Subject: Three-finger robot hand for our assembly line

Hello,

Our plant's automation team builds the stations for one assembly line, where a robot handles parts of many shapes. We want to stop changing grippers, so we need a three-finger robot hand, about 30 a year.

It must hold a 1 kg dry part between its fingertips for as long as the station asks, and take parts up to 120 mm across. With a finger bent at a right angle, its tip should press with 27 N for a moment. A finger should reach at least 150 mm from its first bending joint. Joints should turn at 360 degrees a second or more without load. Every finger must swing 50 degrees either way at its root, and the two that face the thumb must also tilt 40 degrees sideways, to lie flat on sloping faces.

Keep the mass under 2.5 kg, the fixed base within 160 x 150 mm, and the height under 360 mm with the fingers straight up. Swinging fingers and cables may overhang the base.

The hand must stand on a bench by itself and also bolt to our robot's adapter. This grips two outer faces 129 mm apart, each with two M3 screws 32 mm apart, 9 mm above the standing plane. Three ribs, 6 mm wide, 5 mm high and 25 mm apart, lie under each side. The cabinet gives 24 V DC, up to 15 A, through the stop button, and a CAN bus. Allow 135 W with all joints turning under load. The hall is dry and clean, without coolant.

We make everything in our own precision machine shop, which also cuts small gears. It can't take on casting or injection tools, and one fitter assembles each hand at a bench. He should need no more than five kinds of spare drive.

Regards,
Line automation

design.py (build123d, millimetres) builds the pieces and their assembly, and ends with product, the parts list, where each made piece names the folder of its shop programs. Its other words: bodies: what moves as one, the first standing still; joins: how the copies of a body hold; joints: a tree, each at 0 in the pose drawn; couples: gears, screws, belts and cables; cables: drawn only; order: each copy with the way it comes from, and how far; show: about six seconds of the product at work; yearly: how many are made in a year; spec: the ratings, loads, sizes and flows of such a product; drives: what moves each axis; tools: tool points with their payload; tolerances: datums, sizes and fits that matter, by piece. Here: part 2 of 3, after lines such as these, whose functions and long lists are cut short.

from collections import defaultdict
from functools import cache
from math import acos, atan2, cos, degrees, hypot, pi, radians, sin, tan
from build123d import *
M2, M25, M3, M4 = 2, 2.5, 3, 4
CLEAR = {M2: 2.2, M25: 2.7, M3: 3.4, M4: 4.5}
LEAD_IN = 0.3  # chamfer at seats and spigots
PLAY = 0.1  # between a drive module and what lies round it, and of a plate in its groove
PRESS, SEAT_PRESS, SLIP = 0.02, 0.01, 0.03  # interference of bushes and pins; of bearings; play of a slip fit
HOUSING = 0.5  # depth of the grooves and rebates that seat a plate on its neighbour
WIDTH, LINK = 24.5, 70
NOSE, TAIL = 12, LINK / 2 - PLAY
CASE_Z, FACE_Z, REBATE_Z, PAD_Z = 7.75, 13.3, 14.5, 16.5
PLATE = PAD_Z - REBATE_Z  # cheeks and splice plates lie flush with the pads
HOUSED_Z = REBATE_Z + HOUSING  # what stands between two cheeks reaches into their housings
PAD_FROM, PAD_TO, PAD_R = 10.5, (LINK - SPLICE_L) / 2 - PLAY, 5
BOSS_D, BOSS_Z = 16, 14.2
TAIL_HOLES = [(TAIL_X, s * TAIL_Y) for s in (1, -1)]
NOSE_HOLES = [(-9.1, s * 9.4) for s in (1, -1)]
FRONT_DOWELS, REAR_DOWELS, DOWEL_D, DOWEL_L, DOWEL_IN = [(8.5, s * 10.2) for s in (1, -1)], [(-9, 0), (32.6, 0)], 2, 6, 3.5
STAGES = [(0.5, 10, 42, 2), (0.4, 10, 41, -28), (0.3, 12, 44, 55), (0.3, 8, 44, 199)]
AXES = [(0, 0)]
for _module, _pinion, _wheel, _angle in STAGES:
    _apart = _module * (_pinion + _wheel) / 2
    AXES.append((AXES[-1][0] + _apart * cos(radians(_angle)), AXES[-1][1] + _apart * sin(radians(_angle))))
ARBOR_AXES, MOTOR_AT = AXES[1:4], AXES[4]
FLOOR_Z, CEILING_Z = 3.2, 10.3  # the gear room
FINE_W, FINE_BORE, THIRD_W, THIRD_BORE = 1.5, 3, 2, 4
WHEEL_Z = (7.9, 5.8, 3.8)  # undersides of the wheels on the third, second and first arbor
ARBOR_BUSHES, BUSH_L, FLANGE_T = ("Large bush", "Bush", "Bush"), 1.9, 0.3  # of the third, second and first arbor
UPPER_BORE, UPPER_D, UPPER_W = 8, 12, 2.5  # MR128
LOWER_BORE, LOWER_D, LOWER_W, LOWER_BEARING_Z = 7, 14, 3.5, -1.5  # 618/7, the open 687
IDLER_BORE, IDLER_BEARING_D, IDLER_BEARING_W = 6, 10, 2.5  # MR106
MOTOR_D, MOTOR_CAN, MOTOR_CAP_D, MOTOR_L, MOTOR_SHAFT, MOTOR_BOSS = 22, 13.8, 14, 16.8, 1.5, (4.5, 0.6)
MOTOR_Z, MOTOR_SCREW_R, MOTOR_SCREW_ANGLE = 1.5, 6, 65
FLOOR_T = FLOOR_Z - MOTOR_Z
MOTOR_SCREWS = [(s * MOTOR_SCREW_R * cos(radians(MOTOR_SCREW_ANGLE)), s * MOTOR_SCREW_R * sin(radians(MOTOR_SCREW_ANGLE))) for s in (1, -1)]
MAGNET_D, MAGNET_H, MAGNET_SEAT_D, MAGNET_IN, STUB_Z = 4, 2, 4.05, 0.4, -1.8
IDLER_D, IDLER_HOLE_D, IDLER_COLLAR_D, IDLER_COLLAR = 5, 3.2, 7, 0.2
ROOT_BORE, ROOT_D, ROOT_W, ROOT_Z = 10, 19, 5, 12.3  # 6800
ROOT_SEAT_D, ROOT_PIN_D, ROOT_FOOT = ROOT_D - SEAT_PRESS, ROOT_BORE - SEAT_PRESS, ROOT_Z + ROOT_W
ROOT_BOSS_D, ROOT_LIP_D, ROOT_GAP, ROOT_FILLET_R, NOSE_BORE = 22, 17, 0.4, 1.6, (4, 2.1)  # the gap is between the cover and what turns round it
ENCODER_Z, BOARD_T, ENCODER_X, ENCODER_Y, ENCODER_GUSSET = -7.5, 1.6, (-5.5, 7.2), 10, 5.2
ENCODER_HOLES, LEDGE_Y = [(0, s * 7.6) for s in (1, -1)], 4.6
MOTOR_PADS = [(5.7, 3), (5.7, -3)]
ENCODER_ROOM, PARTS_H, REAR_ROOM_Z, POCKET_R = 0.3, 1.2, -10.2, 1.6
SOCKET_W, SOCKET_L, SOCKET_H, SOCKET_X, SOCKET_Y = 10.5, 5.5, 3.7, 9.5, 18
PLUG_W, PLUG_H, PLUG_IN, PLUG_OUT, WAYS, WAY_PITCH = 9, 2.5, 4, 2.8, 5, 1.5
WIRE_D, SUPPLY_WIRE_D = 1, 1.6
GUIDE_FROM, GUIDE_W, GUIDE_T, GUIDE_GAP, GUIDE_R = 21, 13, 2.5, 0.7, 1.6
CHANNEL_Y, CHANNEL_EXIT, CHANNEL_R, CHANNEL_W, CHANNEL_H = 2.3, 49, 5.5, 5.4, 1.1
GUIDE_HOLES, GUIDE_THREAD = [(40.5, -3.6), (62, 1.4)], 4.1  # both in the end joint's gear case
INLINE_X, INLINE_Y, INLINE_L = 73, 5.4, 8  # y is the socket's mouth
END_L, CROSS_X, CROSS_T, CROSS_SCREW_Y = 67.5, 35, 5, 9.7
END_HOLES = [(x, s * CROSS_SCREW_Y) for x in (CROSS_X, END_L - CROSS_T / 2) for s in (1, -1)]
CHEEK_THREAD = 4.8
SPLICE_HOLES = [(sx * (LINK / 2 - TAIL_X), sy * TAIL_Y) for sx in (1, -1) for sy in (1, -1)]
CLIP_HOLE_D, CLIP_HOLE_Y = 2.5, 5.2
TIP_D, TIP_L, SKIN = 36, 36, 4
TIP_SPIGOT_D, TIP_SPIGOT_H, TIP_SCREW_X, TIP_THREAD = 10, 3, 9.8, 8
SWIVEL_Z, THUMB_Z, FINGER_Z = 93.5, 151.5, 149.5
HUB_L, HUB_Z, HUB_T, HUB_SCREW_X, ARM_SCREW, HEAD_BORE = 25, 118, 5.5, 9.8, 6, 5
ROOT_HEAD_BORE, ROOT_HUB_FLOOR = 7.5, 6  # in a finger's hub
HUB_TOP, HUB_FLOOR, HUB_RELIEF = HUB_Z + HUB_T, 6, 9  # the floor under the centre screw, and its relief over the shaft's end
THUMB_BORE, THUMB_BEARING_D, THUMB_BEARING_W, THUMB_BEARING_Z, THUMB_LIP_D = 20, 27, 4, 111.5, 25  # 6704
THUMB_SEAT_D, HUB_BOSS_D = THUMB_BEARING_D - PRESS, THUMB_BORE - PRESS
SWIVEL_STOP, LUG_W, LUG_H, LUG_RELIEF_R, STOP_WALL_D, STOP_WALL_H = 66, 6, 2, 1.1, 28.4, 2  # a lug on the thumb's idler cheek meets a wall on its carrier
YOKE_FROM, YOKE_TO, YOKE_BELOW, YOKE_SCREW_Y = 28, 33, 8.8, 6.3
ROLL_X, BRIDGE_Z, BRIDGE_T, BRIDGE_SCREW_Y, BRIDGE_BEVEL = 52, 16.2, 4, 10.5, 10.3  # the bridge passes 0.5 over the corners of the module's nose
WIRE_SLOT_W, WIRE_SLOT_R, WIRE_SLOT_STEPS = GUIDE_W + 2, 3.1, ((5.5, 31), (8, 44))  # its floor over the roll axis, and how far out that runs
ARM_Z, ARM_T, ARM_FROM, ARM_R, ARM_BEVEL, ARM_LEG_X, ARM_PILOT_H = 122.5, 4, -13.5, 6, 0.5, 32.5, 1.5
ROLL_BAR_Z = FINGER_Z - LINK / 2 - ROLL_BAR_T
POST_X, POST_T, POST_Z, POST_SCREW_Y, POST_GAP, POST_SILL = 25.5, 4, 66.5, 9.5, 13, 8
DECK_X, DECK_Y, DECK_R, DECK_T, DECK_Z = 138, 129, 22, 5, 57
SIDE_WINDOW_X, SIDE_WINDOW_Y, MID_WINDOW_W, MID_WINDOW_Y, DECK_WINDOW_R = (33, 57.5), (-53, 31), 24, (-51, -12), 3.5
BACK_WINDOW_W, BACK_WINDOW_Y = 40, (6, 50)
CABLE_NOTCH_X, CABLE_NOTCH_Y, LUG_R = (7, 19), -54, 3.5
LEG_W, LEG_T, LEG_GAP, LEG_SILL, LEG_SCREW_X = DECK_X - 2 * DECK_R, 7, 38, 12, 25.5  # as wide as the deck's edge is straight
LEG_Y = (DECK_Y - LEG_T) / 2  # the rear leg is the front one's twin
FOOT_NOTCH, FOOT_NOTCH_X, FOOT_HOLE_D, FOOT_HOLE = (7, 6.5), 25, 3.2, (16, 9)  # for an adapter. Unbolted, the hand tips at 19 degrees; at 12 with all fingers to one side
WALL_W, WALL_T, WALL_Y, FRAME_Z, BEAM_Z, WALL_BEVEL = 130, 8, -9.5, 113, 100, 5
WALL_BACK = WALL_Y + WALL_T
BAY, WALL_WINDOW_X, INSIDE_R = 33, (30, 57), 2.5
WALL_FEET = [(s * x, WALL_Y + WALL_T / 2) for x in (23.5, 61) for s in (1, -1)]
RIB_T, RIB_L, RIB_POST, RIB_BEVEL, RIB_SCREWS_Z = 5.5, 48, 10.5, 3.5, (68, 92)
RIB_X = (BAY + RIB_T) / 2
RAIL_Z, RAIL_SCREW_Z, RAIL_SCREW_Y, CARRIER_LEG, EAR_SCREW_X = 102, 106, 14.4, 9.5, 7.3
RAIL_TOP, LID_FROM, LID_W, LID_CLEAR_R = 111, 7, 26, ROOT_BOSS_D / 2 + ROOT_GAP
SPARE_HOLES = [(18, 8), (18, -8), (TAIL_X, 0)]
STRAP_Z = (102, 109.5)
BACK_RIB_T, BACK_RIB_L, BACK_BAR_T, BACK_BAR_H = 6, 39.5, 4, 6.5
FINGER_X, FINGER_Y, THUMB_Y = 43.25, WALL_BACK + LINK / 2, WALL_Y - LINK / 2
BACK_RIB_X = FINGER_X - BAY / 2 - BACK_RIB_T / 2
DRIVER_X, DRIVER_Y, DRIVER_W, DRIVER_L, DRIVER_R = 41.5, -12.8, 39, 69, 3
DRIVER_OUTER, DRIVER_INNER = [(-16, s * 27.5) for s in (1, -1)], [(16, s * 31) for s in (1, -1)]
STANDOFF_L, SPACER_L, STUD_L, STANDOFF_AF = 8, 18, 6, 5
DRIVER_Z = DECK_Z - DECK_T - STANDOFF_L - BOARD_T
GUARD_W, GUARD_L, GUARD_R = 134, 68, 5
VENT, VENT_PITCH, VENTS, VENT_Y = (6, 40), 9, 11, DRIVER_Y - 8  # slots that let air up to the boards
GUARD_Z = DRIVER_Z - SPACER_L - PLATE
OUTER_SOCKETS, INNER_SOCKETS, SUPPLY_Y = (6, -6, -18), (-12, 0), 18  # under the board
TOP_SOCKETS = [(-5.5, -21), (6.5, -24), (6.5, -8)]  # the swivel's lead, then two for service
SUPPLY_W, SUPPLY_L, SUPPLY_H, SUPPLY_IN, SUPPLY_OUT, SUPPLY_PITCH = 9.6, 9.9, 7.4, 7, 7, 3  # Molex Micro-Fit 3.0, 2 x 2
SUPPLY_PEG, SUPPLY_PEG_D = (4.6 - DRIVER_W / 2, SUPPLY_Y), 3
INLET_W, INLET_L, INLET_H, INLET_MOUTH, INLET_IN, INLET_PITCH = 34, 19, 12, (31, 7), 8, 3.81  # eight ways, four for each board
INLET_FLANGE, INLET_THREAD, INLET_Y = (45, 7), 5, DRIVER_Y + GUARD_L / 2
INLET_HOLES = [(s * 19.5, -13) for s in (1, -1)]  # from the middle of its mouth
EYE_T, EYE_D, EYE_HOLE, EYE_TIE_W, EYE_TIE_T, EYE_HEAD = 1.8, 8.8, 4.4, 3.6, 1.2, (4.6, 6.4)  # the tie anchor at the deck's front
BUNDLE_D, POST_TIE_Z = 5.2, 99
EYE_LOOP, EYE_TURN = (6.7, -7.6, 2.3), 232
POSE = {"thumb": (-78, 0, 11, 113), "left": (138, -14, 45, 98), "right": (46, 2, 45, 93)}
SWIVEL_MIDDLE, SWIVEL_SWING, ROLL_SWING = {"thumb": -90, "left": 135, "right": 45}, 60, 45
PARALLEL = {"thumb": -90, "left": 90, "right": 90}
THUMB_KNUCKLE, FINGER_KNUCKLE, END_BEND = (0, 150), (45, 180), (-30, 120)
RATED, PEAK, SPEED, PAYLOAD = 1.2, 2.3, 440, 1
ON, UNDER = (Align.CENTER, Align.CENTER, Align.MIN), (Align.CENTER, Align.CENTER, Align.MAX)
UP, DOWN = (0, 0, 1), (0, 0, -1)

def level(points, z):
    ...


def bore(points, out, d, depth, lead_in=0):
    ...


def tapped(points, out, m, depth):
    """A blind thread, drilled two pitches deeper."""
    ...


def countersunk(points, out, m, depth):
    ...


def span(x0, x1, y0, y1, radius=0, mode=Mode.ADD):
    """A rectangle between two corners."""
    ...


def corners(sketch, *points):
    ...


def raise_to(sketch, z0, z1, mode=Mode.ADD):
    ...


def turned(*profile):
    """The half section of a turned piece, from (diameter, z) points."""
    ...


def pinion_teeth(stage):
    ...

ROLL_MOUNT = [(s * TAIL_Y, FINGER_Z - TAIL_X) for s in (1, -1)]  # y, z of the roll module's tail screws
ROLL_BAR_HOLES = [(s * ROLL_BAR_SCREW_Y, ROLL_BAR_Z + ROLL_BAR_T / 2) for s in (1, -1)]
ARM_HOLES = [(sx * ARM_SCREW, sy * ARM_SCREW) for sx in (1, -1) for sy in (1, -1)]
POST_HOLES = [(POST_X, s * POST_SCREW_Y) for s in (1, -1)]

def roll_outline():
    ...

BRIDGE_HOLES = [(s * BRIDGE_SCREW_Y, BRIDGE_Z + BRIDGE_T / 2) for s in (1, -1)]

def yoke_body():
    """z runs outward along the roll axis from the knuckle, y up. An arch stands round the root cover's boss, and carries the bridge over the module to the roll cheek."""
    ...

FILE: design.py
def make_roll_yoke():
    """At the end of its range the middle link lies over the bevel, and the jumper guide in the slot."""
    top, body = BRIDGE_Z + BRIDGE_T, yoke_body()
    with BuildPart() as yoke:
        add(body)
        with BuildSketch(Plane.YZ):
            Polygon((top - BRIDGE_BEVEL, YOKE_FROM), (top, YOKE_FROM), (top, YOKE_FROM + BRIDGE_BEVEL), align=None)
        extrude(amount=HOUSED_Z, both=True, mode=Mode.SUBTRACT)
        for floor, reach in WIRE_SLOT_STEPS:
            with BuildSketch(Plane.XY.offset(YOKE_FROM)):
                span(-WIRE_SLOT_W / 2, WIRE_SLOT_W / 2, floor, 2 * top, WIRE_SLOT_R)
            extrude(amount=reach - YOKE_FROM, mode=Mode.SUBTRACT)
    return yoke.part


def make_roll_cheek():
    with BuildPart() as plate:
        raise_to(roll_outline(), 0, PLATE)
        with BuildSketch():
            span(-REBATE_Z, REBATE_Z, BRIDGE_Z, BRIDGE_Z + BRIDGE_T)
        extrude(amount=HOUSING, mode=Mode.SUBTRACT)
        bore(level(BRIDGE_HOLES, PLATE), UP, CLEAR[M2], PLATE)
        bore([(0, 0, PLATE)], UP, IDLER_D, PLATE)
    return plate.part


# ---------------------------------------------------------------- Palm

DRIVERS = [Pos(-DRIVER_X, DRIVER_Y, DRIVER_Z), Pos(DRIVER_X, DRIVER_Y, DRIVER_Z) * Rot(0, 0, 180)]


def on_drivers(points):
    return [tuple((board * Pos(*p)).position)[:2] for board in DRIVERS for p in points]


BOARD_POSTS = on_drivers(DRIVER_INNER + DRIVER_OUTER)
LEG_SCREWS = [(sx * LEG_SCREW_X, sy * LEG_Y) for sy in (-1, 1) for sx in (-1, 1)]
RIB_FEET = [(s * RIB_X, WALL_Y - RIB_POST / 2) for s in (1, -1)]
RAIL_SCREWS = [x + s * RAIL_SCREW_Y for x in (-FINGER_X, FINGER_X) for s in (1, -1)]


def make_deck():
    with BuildPart() as deck:
        with BuildSketch() as plan:
            RectangleRounded(DECK_X, DECK_Y, DECK_R)
            span(-MID_WINDOW_W / 2, MID_WINDOW_W / 2, *MID_WINDOW_Y, DECK_WINDOW_R, Mode.SUBTRACT)
            span(-BACK_WINDOW_W / 2, BACK_WINDOW_W / 2, *BACK_WINDOW_Y, DECK_WINDOW_R, Mode.SUBTRACT)
            for s in (1, -1):
                span(s * SIDE_WINDOW_X[0], s * SIDE_WINDOW_X[1], *SIDE_WINDOW_Y, DECK_WINDOW_R, Mode.SUBTRACT)
                span(s * CABLE_NOTCH_X[0], s * CABLE_NOTCH_X[1], -DECK_Y, CABLE_NOTCH_Y, DECK_WINDOW_R, Mode.SUBTRACT)
            with Locations(*on_drivers(DRIVER_OUTER)):
                Circle(LUG_R)
            fillet(corners(plan, *[(x, y + s * LUG_R) for x, y in on_drivers(DRIVER_OUTER) for s in (1, -1)]), DECK_WINDOW_R)
        extrude(amount=DECK_T)
        bore(level(LEG_SCREWS + [(0, -LEG_Y)], DECK_T), UP, CLEAR[M4], DECK_T)
        bore(level(BOARD_POSTS, DECK_T), UP, CLEAR[M25], DECK_T)
        countersunk(level(WALL_FEET, 0), DOWN, M3, DECK_T)
        countersunk(level(RIB_FEET, 0), DOWN, M25, DECK_T)
    return deck.part


def make_leg():
    """Lies flat: x across, y up from the table."""
    height = DECK_Z - DECK_T
    with BuildPart() as leg:
        with BuildSketch():
            span(-LEG_W / 2, LEG_W / 2, 0, height)
            span(-LEG_GAP / 2, LEG_GAP / 2, LEG_SILL, 2 * height, INSIDE_R, Mode.SUBTRACT)
            with GridLocations(FOOT_NOTCH_X, 0, 3, 1):
                RectangleRounded(FOOT_NOTCH[0], 2 * FOOT_NOTCH[1], INSIDE_R, mode=Mode.SUBTRACT)
        extrude(amount=LEG_T)
        bore([(s * FOOT_HOLE[0], FOOT_HOLE[1], LEG_T) for s in (1, -1)], UP, FOOT_HOLE_D, LEG_T)
        tapped([(s * LEG_SCREW_X, height, LEG_T / 2) for s in (1, -1)], (0, 1, 0), M4, 8.2)
    return leg.part


def make_wall():
    """Lies flat with its front face up: x across, y up from the deck."""
    height, beam = FRAME_Z - DECK_Z, BEAM_Z - DECK_Z
    with BuildPart() as wall:
        with BuildSketch() as face:
            span(-WALL_W / 2, WALL_W / 2, 0, height)
            chamfer(face.vertices().group_by(Axis.Y)[-1], WALL_BEVEL)
            for x0, x1 in ((-BAY / 2, BAY / 2), WALL_WINDOW_X, [-x for x in WALL_WINDOW_X]):
                span(x0, x1, -beam, beam, INSIDE_R, Mode.SUBTRACT)
        extrude(amount=WALL_T)
        countersunk([(x, RAIL_SCREW_Z - DECK_Z, WALL_T) for x in RAIL_SCREWS], UP, M25, WALL_T)
        countersunk([(s * RAIL_SCREW_Y, RAIL_SCREW_Z - DECK_Z, 0) for s in (1, -1)], DOWN, M25, WALL_T)
        countersunk([(s * RIB_X, z - DECK_Z, 0) for s in (1, -1) for z in RIB_SCREWS_Z], DOWN, M2, WALL_T)
        tapped([(x, 0, WALL_T / 2) for x, _ in WALL_FEET], (0, -1, 0), M3, 6)
    return wall.part


def make_thumb_rib():
    """Lies flat: x forward from the wall, y up from the deck."""
    height, beam = FRAME_Z - DECK_Z, BEAM_Z - DECK_Z
    with BuildPart() as rib:
        with BuildSketch() as side:
            span(0, RIB_L, 0, height)
            chamfer(corners(side, (RIB_L, height)), RIB_BEVEL)
            span(RIB_POST, 2 * RIB_L, -beam, beam, INSIDE_R, Mode.SUBTRACT)
        extrude(amount=RIB_T)
        tapped([(0, z - DECK_Z, RIB_T / 2) for z in RIB_SCREWS_Z], (-1, 0, 0), M2, CHEEK_THREAD)
        tapped([(RIB_L, RAIL_SCREW_Z - DECK_Z, RIB_T / 2)], (1, 0, 0), M2, CHEEK_THREAD)
        tapped([(RIB_POST / 2, 0, RIB_T / 2)], (0, -1, 0), M25, 5.8)
    return rib.part


STRAP_HOLES = [s * x for x in (RAIL_SCREW_Y, RIB_X) for s in (1, -1)]


def make_front_strap():
    with BuildPart() as strap:
        with BuildSketch():
            span(-BAY / 2 - RIB_T, BAY / 2 + RIB_T, STRAP_Z[0] - RAIL_SCREW_Z, STRAP_Z[1] - RAIL_SCREW_Z)
        extrude(amount=PLATE)
        countersunk([(x, 0, PLATE) for x in STRAP_HOLES], UP, M2, PLATE)
    return strap.part


def make_back_bar():
    with BuildPart() as bar:
        Box(2 * BACK_RIB_X + BACK_RIB_T, BACK_BAR_H, BACK_BAR_T, align=ON)
        countersunk([(s * BACK_RIB_X, 0, BACK_BAR_T) for s in (1, -1)], UP, M2, BACK_BAR_T)
    return bar.part


WALL_X, FORK_Y = LINK / 2, WIDTH / 2 + PLAY  # in a swivel module's frame: the wall's face, and the inside of the carrier's legs
EAR_HOLES = [(WALL_X - EAR_SCREW_X, s * RAIL_SCREW_Y) for s in (1, -1)]


def carrier(rails, rib=0):
    """Takes a swivel module by its tail, in the module's frame. rails: their lengths on +y and -y; rib: the side that has the frame's back rib."""
    rail_z, screw_z, top = RAIL_Z - SWIVEL_Z, RAIL_SCREW_Z - SWIVEL_Z, FRAME_Z - SWIVEL_Z
    with BuildPart() as block:
        with BuildSketch(Plane.XY.offset(PAD_Z)):
            span(LID_FROM, WALL_X, -LID_W / 2, LID_W / 2)
            Circle(LID_CLEAR_R, mode=Mode.SUBTRACT)
        extrude(amount=top - PAD_Z)
        for s, length in zip((1, -1), rails):
            with BuildSketch(Plane.XY.offset(rail_z)):
                span(WALL_X - length, WALL_X, s * FORK_Y, s * BAY / 2)
            extrude(amount=RAIL_TOP - RAIL_Z)
            with BuildSketch(Plane.XY.offset(-REBATE_Z)):
                span(WALL_X - CARRIER_LEG, WALL_X, s * FORK_Y, s * BAY / 2)
            extrude(amount=REBATE_Z + rail_z)
        if rib:
            with BuildSketch(Plane.XY.offset(rail_z)):
                span(WALL_X - BACK_RIB_L, WALL_X, rib * BAY / 2, rib * (BAY / 2 + BACK_RIB_T))
            extrude(amount=top - rail_z)
            tapped([(WALL_X - BACK_RIB_L, rib * (BAY + BACK_RIB_T) / 2, top - BACK_BAR_H / 2)], (-1, 0, 0), M2, CHEEK_THREAD)
        else:
            tapped([(WALL_X - RIB_L, s * RAIL_SCREW_Y, screw_z) for s in (1, -1)], (-1, 0, 0), M2, CHEEK_THREAD)
        countersunk(level(TAIL_HOLES, top), UP, M2, top - PAD_Z)
        bore(level(SPARE_HOLES, top), UP, CLIP_HOLE_D, top - PAD_Z)
        tapped([(WALL_X, s * RAIL_SCREW_Y, screw_z) for s in (1, -1)], (1, 0, 0), M25, 4.8)
        tapped(level(EAR_HOLES, -REBATE_Z), DOWN, M2, CHEEK_THREAD)
    return block.part


def make_thumb_carrier():
    """Its ring holds the bearing round the hub, and the wall on the ring ends the swivel's travel."""
    seat_top = THUMB_BEARING_Z + THUMB_BEARING_W - SWIVEL_Z
    with BuildPart() as block:
        add(carrier((RIB_L, RIB_L)))
        with BuildSketch(Plane.XY.offset(PAD_Z)):
            span(WALL_X - RIB_L, 0, -FORK_Y, FORK_Y)
        extrude(amount=RAIL_TOP - SWIVEL_Z - PAD_Z)
        with Locations((0, 0, PAD_Z)):
            Cylinder(BAY / 2, seat_top - PAD_Z, align=ON)
        with BuildSketch(Plane.XY.offset(seat_top)):
            Circle(BAY / 2)
            Circle(STOP_WALL_D / 2, mode=Mode.SUBTRACT)
            for s in (1, -1):
                with Locations(Rot(0, 0, s * SWIVEL_STOP - 90)):
                    span(0, BAY, s * LUG_W / 2, -s * BAY, mode=Mode.SUBTRACT)
        extrude(amount=STOP_WALL_H)
        bore([(0, 0, seat_top)], UP, THUMB_SEAT_D, THUMB_BEARING_W, LEAD_IN)
        bore([(0, 0, seat_top)], UP, THUMB_LIP_D, seat_top - PAD_Z)
    return block.part


def make_left_carrier():
    return carrier((BACK_RIB_L, CARRIER_LEG), 1)


def make_right_carrier():
    return carrier((CARRIER_LEG, BACK_RIB_L), -1)


def make_packing_strip():
    """Fills the module's rebate under the carrier's lid"""
    with BuildPart() as strip:
        with BuildSketch():
            span(PAD_TO + PLAY, TAIL, -WIDTH / 2, WIDTH / 2)
        extrude(amount=PLATE)
        bore(level(TAIL_HOLES, PLATE), UP, CLEAR[M2], PLATE)
    return strip.part


def make_tail_strap():
    with BuildPart() as strap:
        with BuildSketch():
            span(WALL_X - CARRIER_LEG, WALL_X, -BAY / 2, BAY / 2)
            span(0, PAD_TO + PLAY, -FORK_Y, FORK_Y, mode=Mode.SUBTRACT)
            with Locations([(PAD_TO + PLAY - 0.7, s * (FORK_Y - 0.7)) for s in (1, -1)]):
                Circle(1.1, mode=Mode.SUBTRACT)  # reliefs for the pad's corners
        extrude(amount=PLATE)
        countersunk(level(TAIL_HOLES, 0), DOWN, M2, PLATE)
        bore(level(EAR_HOLES, PLATE), UP, CLEAR[M2], PLATE)
    return strap.part


def make_guard_plate():
    with BuildPart() as plate:
        with BuildSketch():
            with Locations((0, DRIVER_Y)):
                RectangleRounded(GUARD_W, GUARD_L, GUARD_R)
            with Locations((0, VENT_Y)), GridLocations(VENT_PITCH, 0, VENTS, 1):
                RectangleRounded(*VENT, INSIDE_R, mode=Mode.SUBTRACT)
        extrude(amount=PLATE)
        bore(level(on_drivers(DRIVER_OUTER), PLATE), UP, CLEAR[M25], PLATE)
        bore([(x, INLET_Y + y, PLATE) for x, y in INLET_HOLES], UP, CLEAR[M25], PLATE)
    return plate.part


def driver_outline():
    with BuildSketch() as outline:
        RectangleRounded(DRIVER_W, DRIVER_L, DRIVER_R)
    return outline.sketch


def make_driver_board():
    with BuildPart() as board:
        raise_to(driver_outline(), 0, BOARD_T)
        bore(level(DRIVER_OUTER + DRIVER_INNER, BOARD_T), UP, CLEAR[M25], BOARD_T)
        bore([(*SUPPLY_PEG, BOARD_T)], UP, SUPPLY_PEG_D, BOARD_T)
    return board.part


# ---------------------------------------------------------------- Bought parts

CAP_HEAD = {M2: (3.8, 1.5), M25: (4.5, 2), M4: (7, 3)}  # ISO 4762: head, key
SUNK_KEY = {M2: 1.3, M25: 1.5, M3: 2, M4: 2.5}  # ISO 10642


@cache
def make_screw(m, length, sunk):
    head, key = (2.24 * m, SUNK_KEY[m]) if sunk else CAP_HEAD[m]
    top = 0 if sunk else m
    with BuildPart() as screw:
        crown = [(m, (m - head) / 2), (head, 0)] if sunk else [(m, 0), (head, 0), (head, 0.9 * m), (head - 0.2 * m, m)]
        revolve(turned((0, -length), (0.8 * m, -length), (m, 0.1 * m - length), *crown, (0, top)), Axis.Z)
        with BuildSketch(Plane.XY.offset(top)):
            RegularPolygon(key / 2, 6, major_radius=False)
        extrude(amount=-0.45 * m, mode=Mode.SUBTRACT)
    return screw.part


def make_nut():
    """ISO 10511 M4, with a nylon insert."""
    with BuildPart() as nut:
        with BuildSketch():
            RegularPolygon(3.5, 6, major_radius=False)
            Circle(M4 / 2, mode=Mode.SUBTRACT)
        extrude(amount=3.2)
        revolve(turned((M4, 3.2), (6.6, 3.2), (6.6, 4.5), (5.6, 5), (M4, 5)), Axis.Z)
    return nut.part


def ring(outer, inner, height):
    with BuildPart() as part:
        with BuildSketch():
            Circle(outer / 2)
            if inner:
                Circle(inner / 2, mode=Mode.SUBTRACT)
        extrude(amount=height)
    return part.part


# name: type, bore, outside, width
BEARINGS = {
    "Bearing": ("MR128", UPPER_BORE, UPPER_D, UPPER_W), "Lower bearing": ("618/7", LOWER_BORE, LOWER_D, LOWER_W), "Root bearing": ("6800", ROOT_BORE, ROOT_D, ROOT_W),
    "Idler bearing": ("MR106", IDLER_BORE, IDLER_BEARING_D, IDLER_BEARING_W), "Thumb bearing": ("6704", THUMB_BORE, THUMB_BEARING_D, THUMB_BEARING_W),
}


def make_bearing_ring(name, outer):
    _, hole, outside, width = BEARINGS[name]
    pitch = (hole + outside) / 2
    return ring(outside, pitch + PLAY, width) if outer else ring(pitch, hole, width)


def make_dowel():
    with BuildPart() as pin:
        Cylinder(DOWEL_D / 2, DOWEL_L, align=ON)
        chamfer(pin.edges().filter_by(GeomType.CIRCLE), 0.2)
    return pin.part


def make_motor_stator():
    with BuildPart() as motor:
        Cylinder(MOTOR_D / 2 - 0.02, MOTOR_CAN, align=UNDER)
        Cylinder(MOTOR_CAP_D / 2, MOTOR_L, align=UNDER)
        Cylinder(MOTOR_BOSS[0] / 2, MOTOR_BOSS[1], align=ON)
        bore([(0, 0, MOTOR_BOSS[1])], UP, MOTOR_SHAFT + 0.04, MOTOR_BOSS[1] + MOTOR_L - 1)
        bore(level(MOTOR_SCREWS, 0), UP, M2, 3)
    return motor.part


def make_motor_rotor():
    top = WHEEL_Z[2] + FINE_W - MOTOR_Z
    with BuildPart() as rotor:
        raise_to(pinion_teeth(3), top - FINE_W - 0.3, top)
        with Locations((0, 0, top)):
            Cylinder(MOTOR_SHAFT / 2, top + MOTOR_L - 1.1, align=UNDER)
    return rotor.part


def housing(width, length, height, mouth, depth):
    """A socket that stands on z = 0 and opens toward +y at y = 0."""
    with BuildPart() as socket:
        with Locations((0, -length / 2, 0)):
            Box(width, length, height, align=ON)
        with Locations((0, -depth / 2, height / 2)):
            Box(mouth[0], depth, mouth[1], mode=Mode.SUBTRACT)
    return socket.part


def make_lead_socket():
    return housing(SOCKET_W, SOCKET_L, SOCKET_H, (PLUG_W, PLUG_H), PLUG_IN)


def make_lead_plug():
    """In its socket's frame. The wires enter at +y."""
    with BuildPart() as plug:
        with Locations((0, (PLUG_OUT - PLUG_IN) / 2, SOCKET_H / 2)):
            Box(PLUG_W + PRESS, PLUG_IN + PLUG_OUT, PLUG_H)
        with Locations((0, PLUG_OUT - 0.5, SOCKET_H / 2)):
            Box(PLUG_W + 1, 1, PLUG_H + 0.6)
        bore([((k - (WAYS - 1) / 2) * WAY_PITCH, PLUG_OUT, SOCKET_H / 2) for k in range(WAYS)], (0, 1, 0), WIRE_D + 0.1, 2)
    return plug.part


def make_inline_socket():
    """Crimped to the knuckle's jumper; it takes a lead's plug."""
    return housing(SOCKET_W, INLINE_L, SOCKET_H, (PLUG_W, PLUG_H), PLUG_IN)


SUPPLY_NOSE = (SUPPLY_W - 2.4, SUPPLY_H - 1.4)


def make_supply_socket():
    return housing(SUPPLY_W, SUPPLY_L, SUPPLY_H, SUPPLY_NOSE, SUPPLY_IN)


def make_inlet():
    """Screwed down by its flanges; the cabinet's plug is locked to them by two screws of its own."""
    with BuildPart() as inlet:
        with Locations((0, -INLET_L / 2, 0)):
            Box(INLET_W, INLET_L, INLET_H, align=ON)
            Box(INLET_FLANGE[0], INLET_L, INLET_FLANGE[1], align=ON)
        with Locations((0, -INLET_IN / 2, INLET_H / 2)):
            Box(INLET_MOUTH[0], INLET_IN, INLET_MOUTH[1], mode=Mode.SUBTRACT)
        bore(level(INLET_HOLES, 0), DOWN, M25, INLET_THREAD)
        bore([(x, 0, INLET_FLANGE[1] / 2) for x, _ in INLET_HOLES], (0, 1, 0), M25, INLET_THREAD)
    return inlet.part


def make_supply_plug():
    with BuildPart() as plug:
        with Locations((0, -SUPPLY_IN / 2, SUPPLY_H / 2)):
            Box(SUPPLY_NOSE[0] + PRESS, SUPPLY_IN, SUPPLY_NOSE[1])
        with Locations((0, SUPPLY_OUT / 2, SUPPLY_H / 2)):
            Box(SUPPLY_NOSE[0], SUPPLY_OUT, SUPPLY_H - 0.4)
    return plug.part


def standoff(length, stud=0):
    with BuildPart() as post:
        with BuildSketch():
            RegularPolygon(STANDOFF_AF / 2, 6, major_radius=False)
        extrude(amount=length)
        if stud:
            with Locations((0, 0, length)):
                Cylinder(M25 / 2, stud, align=ON)
        bore([(0, 0, 0)], DOWN, M25, STANDOFF_L)
    return post.part


def make_cable_tie():
    """Closed round a bundle along y, with its head toward -z."""
    r = BUNDLE_D / 2
    with BuildPart() as tie:
        with BuildSketch(Plane.XZ):
            Circle(r + 1)
            Circle(r, mode=Mode.SUBTRACT)
        extrude(amount=1.25, both=True)
        with Locations((0, 0, -r)):
            Box(5, 4.7, 3.6, align=UNDER)
        fillet(tie.faces().sort_by(Axis.Z)[0].edges(), 0.6)
        with Locations((0, 0, -r - 3.6)):
            Box(2, 3.1, 2, align=ON, mode=Mode.SUBTRACT)
    return tie.part


def make_tie_anchor():
    """Its eye lies on z = 0 about the origin; its head is toward +x."""
    (along, high), r = EYE_HEAD, BUNDLE_D / 2
    with BuildPart() as tie:
        with BuildSketch():
            Circle(EYE_D / 2)
            span(0, EYE_HOLE, -0.7 * EYE_HOLE, 0.7 * EYE_HOLE)
            Circle(EYE_HOLE / 2, mode=Mode.SUBTRACT)
        extrude(amount=EYE_T)
        with BuildSketch():
            span(EYE_HOLE, EYE_HOLE + along, -EYE_D / 2, EYE_D / 2, 1)
        extrude(amount=high)
        with BuildSketch(Plane(EYE_LOOP)):
            Circle(r + EYE_TIE_T)
            Circle(r, mode=Mode.SUBTRACT)
        extrude(amount=EYE_TIE_W / 2, both=True)
    return tie.part


def make_post_tie():
    """Closed round one upright of a swivel post and the bundle outside it."""
    width, length = (HUB_L - POST_GAP) / 2, POST_T + BUNDLE_D + 0.4
    with BuildPart() as tie:
        with BuildSketch():
            span(-1, length + 1, -width / 2 - 1, width / 2 + 1, 1)
            span(0, length, -width / 2, width / 2, mode=Mode.SUBTRACT)
        extrude(amount=1.25, both=True)
        with Locations((length + 1.8, 0, 0)):
            Box(3.6, 5, 4.7)
    return tie.part


# ---------------------------------------------------------------- Where each copy goes, what holds it, and in which order

PLACES, BODIES = defaultdict(list), defaultdict(list, palm=[])
JOINS, JOINTS, COUPLES, DRIVES, ORDER, CABLES, TOOLS, LOADS, SOCKETS = [], [], [], [], [], [], [], [], {}
X, Y, Z = Vector(1, 0, 0), Vector(0, 1, 0), Vector(0, 0, 1)
FLIP, SIDE = Rot(180, 0, 0), Rot(90, 0, 0)  # SIDE turns a link's frame (y to its left) into its cheeks' frame (z toward the horn)
GUIDE = Pos(0, -WIDTH / 2, 0) * SIDE  # the jumper guide, in a middle link's frame
INLINE = GUIDE * Pos(INLINE_X, INLINE_Y, 0)  # the inline socket's mouth

# name: thread, length, countersunk
SCREWS = {
    "Motor screw": (M2, 4, True), "Cheek screw": (M2, 6, True), "Frame screw": (M2, 8, True), "Case screw": (M2, 10, True), "Tail screw": (M2, 12, True), "Lid screw": (M2, 16, True),
    "Rib foot screw": (M25, 10, True), "Carrier screw": (M25, 12, True), "Wall screw": (M3, 10, True), "Tip screw": (M3, 12, True), "Yoke screw": (M4, 8, True),
    "Encoder screw": (M2, 4, False), "Clamp screw": (M2, 6, False), "Root cover screw": (M2, 8, False), "Bar screw": (M2, 10, False), "Roll clamp screw": (M2, 12, False), "Roll mount screw": (M2, 16, False),
    "Board screw": (M25, 6, False), "Horn screw": (M25, 6, False), "Standoff screw": (M25, 8, False), "Hub screw": (M25, 10, False), "Finger hub screw": (M4, 8, False), "Leg screw": (M4, 12, False),
}


def at(frame, *point):
    return (frame * Pos(*point)).position


def way(frame, direction):
    return at(frame, *direction) - frame.position


def facing(x, z):
    return Plane((0, 0, 0), x_dir=x, z_dir=z).location


def put(piece, body, *places):
    """Places copies of a piece on a body, and gives their names."""
    names = [f"{piece}-{len(PLACES[piece]) + k + 1}" for k in range(len(places))]
    PLACES[piece] += places
    BODIES[body] += names
    return names


def step(copies, frame=None, direction=Z, travel=20):
    return {"put": copies} if frame is None else {"put": copies, "from": way(frame, direction), "travel": travel}


def screws(piece, body, frame, points, out):
    """The step that drives screws into a face that looks toward out."""
    return step(put(piece, body, *[frame * Plane(p, z_dir=out).location for p in points]), frame, out, SCREWS[piece][1] + 4)


def group(name, *steps):
    ORDER.append({"group": name, "steps": list(steps)})
    return ["@" + name]


def join(kind, copies, other):
    JOINS.extend([copy, other[0], kind] for copy in copies)


def bearing(place, outer_body, inner_body, kind="Bearing"):
    return put(kind + " outer ring", outer_body, place) + put(kind + " inner ring", inner_body, place)

def drive_module(joint, case, output, case_body, output_body, side, idler=True, case_moves=False, root=False):
    """One geared drive, greased. Gives its group and what it drives by: its horn, or the root gear."""
    hand = "Left" if side > 0 else "Right"
    gear_case, front, rear = put(f"{hand} gear case", case_body, case), put("Root cover" if root else "Front cover", case_body, case), put("Rear cover", case_body, case)
    lower_bushes = [put(name, case_body, case * Pos(*p, FLOOR_Z + FLANGE_T))[0] for name, p in zip(ARBOR_BUSHES, ARBOR_AXES)]
    upper_bushes = [put(name, case_body, case * Pos(*p, CEILING_Z - FLANGE_T) * FLIP)[0] for name, p in zip(ARBOR_BUSHES, ARBOR_AXES)]
    front_dowels = put("Dowel", case_body, *[case * Pos(*p, CASE_Z - DOWEL_IN) for p in FRONT_DOWELS])
    rear_dowels = put("Dowel", case_body, *[case * Pos(*p, DOWEL_IN - CASE_Z - DOWEL_L) for p in REAR_DOWELS])
    join("press", lower_bushes + front_dowels + rear_dowels, gear_case)  # the dowels are m6, 0.002 to 0.008 over the size drawn
    join("press", upper_bushes, front)
    lower_bearing = bearing(case * Pos(0, 0, LOWER_BEARING_Z), case_body, output_body, "Lower bearing")
    upper_bearing = bearing(case * Pos(0, 0, ROOT_Z if root else CEILING_Z), case_body, output_body, "Root bearing" if root else "Bearing")
    idler_bearing = bearing(case * Pos(0, 0, -BOSS_Z), case_body, output_body, "Idler bearing") if idler else []
    join("press", upper_bearing[:1], front)
    join("press", idler_bearing[:1], rear)

    output_gear, horn = put("Root gear" if root else "Output gear", output_body, output), [] if root else put("Horn", output_body, output)
    magnet = put("Encoder magnet", output_body, output * Pos(0, 0, STUB_Z + MAGNET_IN - MAGNET_H))
    join("glue", magnet, output_gear)
    join("press", lower_bearing[1:] + horn, output_gear)

    # Each pinion stands so that its teeth meet the gaps of the wheel that it drives.
    ahead = way(case.inverse() * output, X)
    turn, driven, driven_joint, gears = degrees(atan2(ahead.Y, ahead.X)), output_gear, joint, []
    for stage, name in enumerate(("third gear", "second gear", "first gear", "rotor")):
        _, pinion_count, wheel_count, angle = STAGES[stage]
        turn = angle + 180 - (180 - wheel_count * (angle - turn)) / pinion_count
        body, axis = f"{joint} {name}", case * Pos(*AXES[stage + 1]) * Rot(0, 0, turn)
        if name == "rotor":
            pinion = rotor = put("Motor rotor", body, axis * Pos(0, 0, MOTOR_Z))
        else:
            pinion = put(name.replace("gear", "arbor").capitalize(), body, axis)
            next_wheel = put("Fine wheel" if stage else "Third wheel", body, axis * Pos(0, 0, WHEEL_Z[stage]))
            join("press", next_wheel, pinion)
            gears.append(group(body, step(pinion), step(next_wheel, case, -Z if stage else Z, 8)))
        JOINTS.append({"name": body, "type": "hinge", "on": case_body, "moves": body, "at": at(axis, 0, 0, FLOOR_Z), "axis": way(case, Z)})
        ratio = wheel_count / pinion_count * (1 if case_moves and not stage else -1)
        COUPLES.append({"follows": body, "drive": driven_joint, "ratio": ratio, "between": pinion + driven})
        driven, driven_joint = next_wheel, body
    motor = case * Pos(*MOTOR_AT, MOTOR_Z)
    stator = put("Motor stator", case_body, motor)
    DRIVES.append({"joint": joint, "by": stator + rotor, "rated": RATED, "peak": PEAK, "speed": SPEED, "brake": False})

    board = put(f"{hand} encoder board", case_body, case * Pos(0, 0, ENCODER_Z))
    mouth = case * Pos(SOCKET_X, side * SOCKET_Y, ENCODER_Z + BOARD_T) * Rot(0, 0, 90 - 90 * side)
    socket, plug = put("Lead socket", case_body, mouth), put("Lead plug", case_body, mouth)
    join("solder", socket, board)
    join("press", plug, socket)
    SOCKETS[joint] = (case_body, mouth)
    for s, (x, y) in zip((1, -1), MOTOR_PADS):
        tag = (MOTOR_AT[0] - (MOTOR_D ** 2 / 4 - 3 ** 2) ** 0.5, MOTOR_AT[1] + s * 3, REAR_ROOM_Z + 0.8)
        CABLES.append({"d": 0.6, "finish": "red plastic" if s > 0 else "black plastic",
                       "through": [[case_body, at(case, *tag), way(case, -X)], [case_body, at(case, x, y, ENCODER_Z), way(case, Z)]]})

    shaft = [step(output_gear), step(lower_bearing, case, -Z), step(magnet, case, -Z)]
    if root:  # the third wheel lies under the root gear's shoulder, so the two are meshed first and go in together
        last_gears = [step(group(joint + " output", *shaft, step(gears[0], case, X, 12)), case)]
        closing = [screws("Root cover screw", case_body, case, level(NOSE_HOLES, FACE_Z - NOSE_BORE[1]), UP)]
    else:
        last_gears = [step(group(joint + " output", *shaft), case), step(gears[0], case)]
        closing = [screws("Case screw", case_body, case, level(NOSE_HOLES, FACE_Z), UP), step(horn, case)]
    return group(
        joint + " module", step(gear_case), step(lower_bushes + front_dowels, case), step(rear_dowels, case, -Z),
        step(stator + rotor, case, -Z, 25), screws("Motor screw", case_body, motor, level(MOTOR_SCREWS, FLOOR_T), UP),
        step(gears[2], case), step(gears[1], case), *last_gears,
        step(group(joint + " front", step(front), step(upper_bushes, case, -Z), step(upper_bearing, case, -Z)), case), *closing,
        step(group(joint + " encoder", step(board), step(socket, case)), case, -Z), screws("Encoder screw", case_body, case, level(ENCODER_HOLES, ENCODER_Z), DOWN),
        step(group(joint + " rear", step(rear), step(idler_bearing, case, -Z)) if idler else rear, case, -Z),
        screws("Case screw", case_body, case, level(NOSE_HOLES, -FACE_Z), DOWN), step(plug, mouth, Y, 10)), horn or output_gear


def axis(name, on, moves, frame, limits, posed, **more):
    JOINTS.append({"name": name, "type": "hinge", "on": on, "moves": moves, "at": frame.position, "axis": way(frame, Z), "range": [limit - posed for limit in limits], **more})


def pinned(name, body, output, plate):
    """A plate with its idler pin, which slides into the bearing at the rear of a module."""
    pin = put("Idler pin", body, output * Pos(0, 0, -PAD_Z))
    join("press", pin, plate)
    return group(name, step(plate), step(pin, output))


def on_square(piece, body, place, square):
    """The piece whose pocket takes the square of a horn or a root gear. A screw in the shaft draws it home, so that the bearings take none of the force."""
    copy = put(piece, body, place)
    join("press", copy, square)
    return copy


def horn_screw(body, output):
    return screws("Horn screw", body, output, [(0, 0, PAD_Z)], UP)  # tightened to 0.45 N m


def cheek_screws(body, frame, holes):
    return [screws("Cheek screw", body, frame, level(holes, s * PAD_Z), (0, 0, s)) for s in (1, -1)]


def finger_links(name, root, root_body):
    """The middle and end links, with the cheeks that join them to the root. Gives their group and the middle link's frame."""
    _, _, knuckle, bend = POSE[name]
    middle_body, end_body, kind = name + " middle link", name + " end link", "Thumb" if name == "thumb" else "Finger"
    base = root * SIDE
    middle = base * Rot(0, 0, knuckle)
    end = middle * Pos(LINK, 0, 0) * Rot(0, 0, bend)
    # A knuckle closes fully only with its finger straight, and with the three fingers swung parallel so that they pass each other.
    parallel = {name + " end joint": -bend, **{other + " swivel": PARALLEL[other] - POSE[other][0] for other in POSE}, **{other + " roll": POSE[other][1] for other in ("left", "right")}}
    axis(name + " knuckle", root_body, middle_body, base, THUMB_KNUCKLE if name == "thumb" else FINGER_KNUCKLE, knuckle, after=parallel)
    axis(name + " end joint", middle_body, end_body, end, END_BEND, bend)
    inner, inner_horn = drive_module(name + " knuckle", middle, base, middle_body, root_body, -1, case_moves=True)
    outer, outer_horn = drive_module(name + " end joint", middle * Pos(LINK, 0, 0) * Rot(0, 0, 180), end, middle_body, end_body, 1)

    centre = middle * Pos(LINK / 2, 0, 0)
    splices = put("Splice plate", middle_body, centre * Pos(0, 0, REBATE_Z), centre * Rot(0, 180, 0) * Pos(0, 0, REBATE_Z))
    across = facing(Z, X)
    seat_place, tip = end * Pos(END_L - CROSS_T, 0, 0) * across, end * Pos(END_L, 0, 0) * across
    seat, core, skin = put("Tip seat", end_body, seat_place), put("Tip core", end_body, tip), put("Fingertip", end_body, tip)
    join("overmould", skin, core)
    TOOLS.append({"on": skin[0], "at": at(tip, 0, 0, TIP_L), "payload_kg": round(PAYLOAD / len(POSE), 2)})  # the tips share the payload
    LOADS.append({"on": skin[0], "at": at(tip, 0, 0, TIP_L - TIP_D / 2), "way": way(end, -Y), "newtons": round(1000 * PEAK / (END_L + TIP_L - TIP_D / 2))})
    fingertip = group(name + " tip", step(core), step(skin, tip, Z, 40), step(seat, tip, -Z),
                      screws("Tip screw", end_body, seat_place, [(s * TIP_SCREW_X, 0, 0) for s in (1, -1)], DOWN))
    drive_side, idler_side = Pos(0, 0, REBATE_Z), FLIP * Pos(0, 0, REBATE_Z)
    end_screws = cheek_screws(end_body, end, END_HOLES)
    steps = [
        step(splices[:1]), step(inner, middle, -Z, 25), screws("Tail screw", middle_body, centre, level(SPLICE_HOLES[2:], PAD_Z), UP),
        step(outer, middle, -Z, 40), screws("Tail screw", middle_body, centre, level(SPLICE_HOLES[:2], PAD_Z), UP),
        step(splices[1:], middle, -Z), screws("Tail screw", middle_body, centre, level(SPLICE_HOLES, -PAD_Z), DOWN),
        step(on_square("End drive cheek", end_body, end * drive_side, outer_horn), end), horn_screw(end_body, end),
        step(put("Cross member", end_body, end * Pos(CROSS_X - CROSS_T / 2, 0, 0) * across) + fingertip, end, -Z, 40), end_screws[0],
        step(pinned(name + " end cheek", end_body, end, put("End idler cheek", end_body, end * idler_side)), end, -Z), end_screws[1],
        step(on_square(kind + " drive cheek", root_body, base * drive_side, inner_horn), base), horn_screw(root_body, base),
        step(pinned(name + " root cheek", root_body, base, put(kind + " idler cheek", root_body, base * idler_side)), base, -Z)]
    if kind == "Finger":
        back, mouth = middle * GUIDE, middle * INLINE
        socket, plug = put("Inline socket", middle_body, mouth), put("Lead plug", middle_body, mouth)
        join("press", plug, socket)
        steps += [step(socket, back), step(put("Jumper guide", middle_body, back), back), screws("Cheek screw", middle_body, back, level(GUIDE_HOLES, GUIDE_T), UP), step(plug, mouth, Y, 6)]
    return group(name, *steps), middle


def swivel(name, x, y, turn, side):
    """A swivel's module in its carrier. Gives their group, and the swivel's frame on the table."""
    frame, finger = Pos(x, y, 0) * Rot(0, 0, POSE[name][0]), name != "thumb"
    case, output, body = Pos(x, y, SWIVEL_Z) * Rot(0, 0, turn), frame * Pos(0, 0, SWIVEL_Z), name + " swivel"
    axis(body, "palm", body, output, [SWIVEL_MIDDLE[name] + s * SWIVEL_SWING for s in (-1, 1)], POSE[name][0])
    module, square = drive_module(body, case, output, "palm", body, side, idler=finger, root=finger)
    holder = put(name.capitalize() + " carrier", "palm", case)
    if finger:
        hub = on_square("Finger hub", body, output * Pos(0, 0, ROOT_FOOT), square)
        hub_screw = screws("Finger hub screw", body, output, [(0, 0, ROOT_FOOT + ROOT_HUB_FLOOR)], UP)  # tightened to 2.5 N m
    else:
        hub = on_square("Hub", body, output * Pos(0, 0, REBATE_Z), square)
        hub_screw = screws("Hub screw", body, output, [(0, 0, REBATE_Z + HUB_FLOOR)], UP)  # class 12.9, tightened to 1 N m
        hub_bearing = bearing(case * Pos(0, 0, THUMB_BEARING_Z - SWIVEL_Z), "palm", body, "Thumb bearing")
        join("press", hub_bearing[:1], holder)
        holder = group(name + " carrier", step(holder), step(hub_bearing, case))
    # The hub goes on first: at the thumb it centres the module under the carrier's bearing before the module's screws are tightened.
    carried = group(
        name + " root", step(module), step(put("Packing strip", "palm", case * Pos(0, 0, REBATE_Z)), case), step(holder, case, Z, 40), step(hub, case), hub_screw,
        screws("Lid screw", "palm", case, level(TAIL_HOLES, FRAME_Z - SWIVEL_Z), UP),
        step(put("Tail strap", "palm", case * Pos(0, 0, -PAD_Z)), case, -Z), screws("Tail screw", "palm", case, level(TAIL_HOLES, -PAD_Z), DOWN),
        screws("Clamp screw", "palm", case, level(EAR_HOLES, -PAD_Z), DOWN))
    return carried, frame


def roll_unit(name, frame):
    """A finger's arm with its post, roll module and yoke. Gives the steps that fit them, and the knuckle's frame."""
    swivel_body, body, roll = name + " swivel", name + " roll", POSE[name][1]
    root = frame * Pos(0, 0, FINGER_Z) * Rot(roll, 0, 0)
    upright = Pos(ROLL_X, 0, 0) * facing(-Z, -X)
    case, output = frame * Pos(0, 0, FINGER_Z) * upright, root * upright
    axis(body, swivel_body, body, output, (-ROLL_SWING, ROLL_SWING), -roll)
    module, square = drive_module(body, case, output, swivel_body, body, 1, root=True)
    outward = facing(Y, X)
    inside, outside = ARM_LEG_X, ROLL_X + PAD_Z
    arm = group(
        name + " arm", step(put("Swivel arm", swivel_body, frame * Pos(0, 0, ARM_Z))), step(module, frame, X, 40),
        screws("Roll mount screw", swivel_body, frame, [(inside, *p) for p in ROLL_MOUNT], -X),
        step(put("Roll bar", swivel_body, frame * Pos(ROLL_X, 0, ROLL_BAR_Z)), frame, -Z), screws("Bar screw", swivel_body, frame, [(inside, *p) for p in ROLL_BAR_HOLES], -X),
        step(put("Roll clamp", swivel_body, frame * Pos(outside - PLATE, 0, ROLL_BAR_Z) * outward), frame, X),
        screws("Roll clamp screw", swivel_body, frame, [(outside, *p) for p in ROLL_MOUNT], X), screws("Clamp screw", swivel_body, frame, [(outside, *p) for p in ROLL_BAR_HOLES], X),
        step(on_square("Roll yoke", body, root * outward, square), frame, -X, 85), screws("Yoke screw", body, root, [(YOKE_FROM, 0, 0)], -X),  # tightened to 2.5 N m
        step(pinned(name + " roll cheek", body, output, put("Roll cheek", body, root * Pos(outside - PLATE, 0, 0) * outward)), frame, X),
        screws("Clamp screw", body, root, [(outside, *p) for p in BRIDGE_HOLES], X))
    lower = pinned(name + " lower arm", swivel_body, frame * Pos(0, 0, SWIVEL_Z), put("Lower arm", swivel_body, frame * Pos(0, 0, POST_Z)))
    post = group(name + " post", step(lower), step(put("Swivel post", swivel_body, frame * Pos(POST_X - POST_T / 2, 0, POST_Z - HOUSING) * outward), frame, Z, 25),
                 screws("Cheek screw", swivel_body, frame, level(POST_HOLES, POST_Z - PLATE), DOWN))
    return [step(post, frame, -Z, 75), step(arm, frame, Z, 30), screws("Frame screw", swivel_body, frame, level(ARM_HOLES + POST_HOLES, ARM_Z + ARM_T), UP)], root


def driver_unit(name, board_place):
    """A driver board with its sockets. Gives their group and the mouths of its sockets."""
    under = lambda s, y: board_place * Pos(s * DRIVER_W / 2, y, 0) * facing(s * Y, -Z)
    outer, inner, supply = [under(-1, y) for y in OUTER_SOCKETS], [under(1, y) for y in INNER_SOCKETS], under(-1, SUPPLY_Y)
    top = [board_place * Pos(x + SOCKET_H / 2, y, BOARD_T + SOCKET_L) * facing(-Y, -X) for x, y in TOP_SOCKETS]
    board = put("Driver board", "palm", board_place)
    below, above = put("Lead socket", "palm", *outer, *inner) + put("Supply socket", "palm", supply), put("Upright socket", "palm", *top)
    join("solder", below + above, board)
    BOARD_SOCKETS.extend(zip(below + above, outer + inner + [supply] + top))
    return group(name + " driver", step(board), step(above, board_place), step(below, board_place, -Z)), outer, inner, top[0], supply


WORLD, BOARD_SOCKETS = Location(), []
thumb_root, thumb_frame = swivel("thumb", 0, THUMB_Y, 90, -1)
left_root, left_frame = swivel("left", -FINGER_X, FINGER_Y, -90, 1)
right_root, right_frame = swivel("right", FINGER_X, FINGER_Y, -90, -1)
left_arm, left_knuckle = roll_unit("left", left_frame)
right_arm, right_knuckle = roll_unit("right", right_frame)
thumb_knuckle = thumb_frame * Pos(0, 0, THUMB_Z)
thumb, _ = finger_links("thumb", thumb_knuckle, "thumb swivel")
left, left_middle = finger_links("left", left_knuckle, "left roll")
right, right_middle = finger_links("right", right_knuckle, "right roll")
left_driver, left_outer, left_inner, left_top, left_supply = driver_unit("left", DRIVERS[0])
right_driver, right_outer, right_inner, right_top, right_supply = driver_unit("right", DRIVERS[1])

STRAP_Y, BACK_Y, UNDER_DECK = WALL_Y - RIB_L, WALL_BACK + BACK_RIB_L, DECK_Z - DECK_T
ribs = put("Thumb rib", "palm", *[Pos(s * RIB_X + RIB_T / 2, WALL_Y, DECK_Z) * facing(-Y, -X) for s in (1, -1)])
frame_unit = group(
    "frame", step(put("Wall", "palm", Pos(0, WALL_BACK, DECK_Z) * SIDE)), step(thumb_root, WORLD, -Y),
    screws("Carrier screw", "palm", WORLD, [(s * RAIL_SCREW_Y, WALL_BACK, RAIL_SCREW_Z) for s in (1, -1)], Y),
    step(ribs[:1], WORLD, X, 55), step(ribs[1:], WORLD, -X, 55), screws("Tail screw", "palm", WORLD, [(s * RIB_X, WALL_BACK, z) for s in (1, -1) for z in RIB_SCREWS_Z], Y),
    step(put("Front strap", "palm", Pos(0, STRAP_Y, RAIL_SCREW_Z) * SIDE), WORLD, -Y), screws("Cheek screw", "palm", WORLD, [(x, STRAP_Y - PLATE, RAIL_SCREW_Z) for x in STRAP_HOLES], -Y),
    step(left_root + right_root, WORLD, Y), screws("Carrier screw", "palm", WORLD, [(x, WALL_Y, RAIL_SCREW_Z) for x in RAIL_SCREWS], -Y),
    step(put("Back bar", "palm", Pos(0, BACK_Y, FRAME_Z - BACK_BAR_H / 2) * Rot(-90, 0, 0)), WORLD, Y),
    screws("Frame screw", "palm", WORLD, [(s * BACK_RIB_X, BACK_Y + BACK_BAR_T, FRAME_Z - BACK_BAR_H / 2) for s in (1, -1)], Y), *left_arm, *right_arm)

guard = put("Guard plate", "palm", Pos(0, 0, GUARD_Z))
inlet_mouth = Pos(0, INLET_Y, GUARD_Z + PLATE)
inlet = put("Supply inlet", "palm", inlet_mouth)
EYE = Pos(0, -LEG_Y, DECK_Z) * Rot(0, 0, EYE_TURN)
ORDER += [
    step(put("Deck", "palm", Pos(0, 0, UNDER_DECK))), step(put("Standoff", "palm", *[Pos(*p, DRIVER_Z + BOARD_T) for p in BOARD_POSTS]), WORLD, -Z),
    screws("Standoff screw", "palm", WORLD, level(BOARD_POSTS, DECK_Z), UP), step(frame_unit, WORLD, Z, 20),
    screws("Wall screw", "palm", WORLD, level(WALL_FEET, UNDER_DECK), DOWN), screws("Rib foot screw", "palm", WORLD, level(RIB_FEET, UNDER_DECK), DOWN),
    step(left_driver + right_driver, WORLD, -Z), screws("Board screw", "palm", WORLD, level(on_drivers(DRIVER_INNER), DRIVER_Z), DOWN),
    step(put("Spacer", "palm", *[Pos(*p, DRIVER_Z - SPACER_L) for p in on_drivers(DRIVER_OUTER)]), WORLD, -Z)]


# ---------------------------------------------------------------- Leads

# Rails: 24 V, 15 A from the cabinet, whose stop button opens it, to the inlet. There each driver board has four ways of its own, one wire to a way:
#   24 V, ground and the CAN pair. Behind its 7.5 A fuse each board makes 3.3 V, 1 A for its controller and its encoders. The two boards terminate the bus; the cabinet does not.
# Each of the eleven motors has a bridge of its own, which reports its current and trips at 1.2 A: at most 7.2 A a board on contacts of 8 A, and 13.2 A in all.
#   The controller holds each current to 1.05 A (8% over the peak torque), and to 0.5 A once its model of the winding's heat asks for it. It caps the motors' total at 132 W.
# Each encoder has a filtered analogue input. One five-wire lead (0.25 mm2) reaches motor and encoder:
#   motor +, motor -, 3.3 V, angle, ground. Left board: the left finger, the thumb's knuckle and end joint. Right board: the right finger, the thumb's swivel.
# There are no brakes or fans: without power only the gears' friction holds, and the hand may let go.
STRANDS = [(0, 0)] + [(r * cos(2 * pi * k / n), r * sin(2 * pi * k / n)) for r, n in ((1.03, 6), (2.05, 8)) for k in range(n)]
TIED, LOOSE = 1, 1.7  # how far the wires of a bundle stand apart


def stations(body, frame, *points):
    """Points of a bundle's way: x, y, z and, where a tie gathers it, TIED."""
    return [(body, at(frame, *p[:3]), p[3] if len(p) > 3 else LOOSE) for p in points]


def ends(body, mouth, out=PLUG_OUT, pitch=WAY_PITCH):
    return body, [at(mouth, (k - (WAYS - 1) / 2) * pitch, out, SOCKET_H / 2) for k in range(WAYS)], way(mouth, Y)


def headings(points):
    return [((b - a).normalized() + (c - b).normalized()).normalized() for a, b, c in zip(points, points[1:], points[2:])]


def lead(start, route, end, slot=0, d=WIRE_D):
    """Wires side by side from one plug to another; slot is their place in a shared bundle."""
    centre = lambda plug, reach: sum(plug[1], Vector()) / len(plug[1]) + plug[2] * reach
    ways = headings([centre(start, 1), *[point for _, point, _ in route], centre(end, 1)])
    for k, (first, last) in enumerate(zip(start[1], end[1])):
        u, v = STRANDS[slot * WAYS + k]
        through = [[start[0], first, start[2]]]
        for (body, point, spread), heading in zip(route, ways):
            across = Vector(0.64, 0.77, 0.1).cross(heading).normalized()
            through.append([body, point + (across * u + heading.cross(across) * v) * spread * d, heading])
        CABLES.append({"d": d, "finish": "black plastic", "through": [*through, [end[0], last, -end[2]]]})


def plugged(mouth, piece="Lead plug"):
    plug = put(piece, "palm", mouth)
    join("press", plug, [copy for copy, place in BOARD_SOCKETS if place is mouth])  # a lead's plug has a friction latch, a supply plug a thumb latch
    ORDER.append(step(plug, mouth, Y, 12))
    return ends("palm", mouth)


def tie(route, *indices):
    ways = headings([point for _, point, _ in route])
    for k in indices:
        body, point, _ = route[k]
        heading = ways[k - 1]
        outward = Vector(0.64, 0.77, 0.1).cross(heading).normalized()
        TIES.extend(put("Cable tie", body, Plane(point, x_dir=heading.cross(outward), z_dir=outward).location))


def jumper(name, middle):
    """The knuckle's five wires run side by side: up from its plug, flat through the guide, and in a free loop to the inline socket."""
    link, back, flat, low = name + " middle link", middle * GUIDE, CHANNEL_W / WAYS, CHANNEL_H / 2
    turn_x, turn_y, r = CHANNEL_EXIT - CHANNEL_R, CHANNEL_Y - CHANNEL_R, (CHANNEL_Y - ENCODER_Z - BOARD_T - SOCKET_H / 2) / 2
    arch = [((SOCKET_X, CHANNEL_Y - r - r * cos(a), SOCKET_Y + PLUG_OUT - WIDTH / 2 + r * sin(a)), (0, sin(a), cos(a)), (WAY_PITCH, 0, 0)) for a in (pi / 3, 2 * pi / 3, pi)]
    bend = [((turn_x + CHANNEL_R * sin(a), turn_y + CHANNEL_R * cos(a), low), (cos(a), -sin(a), 0), (flat * sin(a), flat * cos(a), 0)) for a in (0, pi / 4, pi / 2)]
    route = [  # in the guide's frame: the middle wire's place, its heading, and the step to its neighbour
        *arch, ((12, CHANNEL_Y, 3), (1, 0, -1), (1, 0.9, 0.3)),
        *[((x, CHANNEL_Y, low), X, (0, flat, 0)) for x in (GUIDE_FROM - 1, (GUIDE_FROM + turn_x) / 2)], *bend, ((CHANNEL_EXIT, -GUIDE_W / 2 - 3, low), -Y, (flat, 0, 0)),
        ((CHANNEL_EXIT, -17, 2.5), (0, -3, 1), (flat, 0, 0)), ((56, -23.5, 5.5), X, (0, flat, 0)), ((65, -19.5, 6.5), (1, 1, 0), (-0.8, 0.8, 0)), ((INLINE_X - 1, -10, 4), (1, 3, -1), (-1.2, 0.4, 0))]
    _, firsts, out = ends(*SOCKETS[name + " knuckle"])
    _, lasts, behind = ends(link, middle * INLINE * Rot(0, 0, 180), INLINE_L, -WAY_PITCH)  # each wire meets its own
    for k, (first, last) in enumerate(zip(firsts, lasts)):
        points = [[link, at(back, *(Vector(p) + Vector(aside) * ((WAYS - 1) / 2 - k))), way(back, Vector(heading).normalized())] for p, heading, aside in route]
        CABLES.append({"d": WIRE_D, "finish": "white plastic", "through": [[link, first, out], *points, [link, last, -behind]]})


def finger_leads(name, s, frame, middle, upper, lower, sockets):
    """s is the side of the swivel post that the bundle is tied to; upper and lower are the loops from the end joint and the roll module."""
    link, body = name + " middle link", name + " swivel"
    post_y = s * (HUB_L + POST_GAP) / 4
    TIES.extend(put("Post tie", body, frame * Pos(POST_X - POST_T / 2, post_y, POST_TIE_Z)))
    post = stations(body, frame, (30.3, post_y, POST_TIE_Z + 1, TIED), (35, post_y + s, POST_TIE_Z - 9, TIED))
    down = stations("palm", WORLD, *[(-s * x, *rest) for x, *rest in ((84, 49, 70), (92, 40, 47), (96, 19, 39), (92, -3, 42, TIED))])
    jumper(name, middle)
    behind = stations(link, middle, (INLINE_X, -17, 11.5, TIED), (71, -24, 12, TIED))
    lead(ends(*SOCKETS[name + " end joint"]), upper + post + down, plugged(sockets[0]))
    lead(ends(link, middle * INLINE), behind + upper[1:] + post + down, plugged(sockets[1]), 1)
    lead(ends(*SOCKETS[name + " roll"]), lower + post + down, plugged(sockets[2]), 2)
    for route in (upper + post, lower + post):
        tie(route, *[k for k, (_, _, spread) in enumerate(route[:-2]) if spread == TIED and k])
    tie(post + down + [("palm", sockets[1].position, TIED)], 1, 5)


# A finger's upper loop reaches the closed knuckle even when it has fallen over the roll module
TIES = []
finger_leads("left", 1, left_frame, left_middle,
             stations("left swivel", left_frame, (70, 8, 172, 1.1), (94, -11, 148), (122, -29, 116), (130, -32, 97), (124, -31, 80, TIED), (104, -25, 69), (74, -13, 76), (46, 6, 99), (35, 9.5, 106, 1.1)),
             stations("left swivel", left_frame, (62, -29, 138), (83, -27, 129), (101, -24, 116), (106, -14, 106), (101, -6, 101, TIED), (83, 2, 97), (58, 6, 102), (35, 9.5, 106, 1.1)), left_outer)
finger_leads("right", -1, right_frame, right_middle,
             stations("right swivel", right_frame, (71, 0, 172, 1.1), (115, -21, 151, 1.1), (137, -40, 145, TIED), (146, -60, 135), (128, -55, 116, TIED), (108, -47, 112), (72, -32, 110), (36, -16, 107, 1.1)),
             stations("right swivel", right_frame, (56, -36, 145), (55, -47, 149), (50, -55, 143), (48, -45, 133), (42, -31, 119), (36, -16, 107, 1.1)), right_outer)
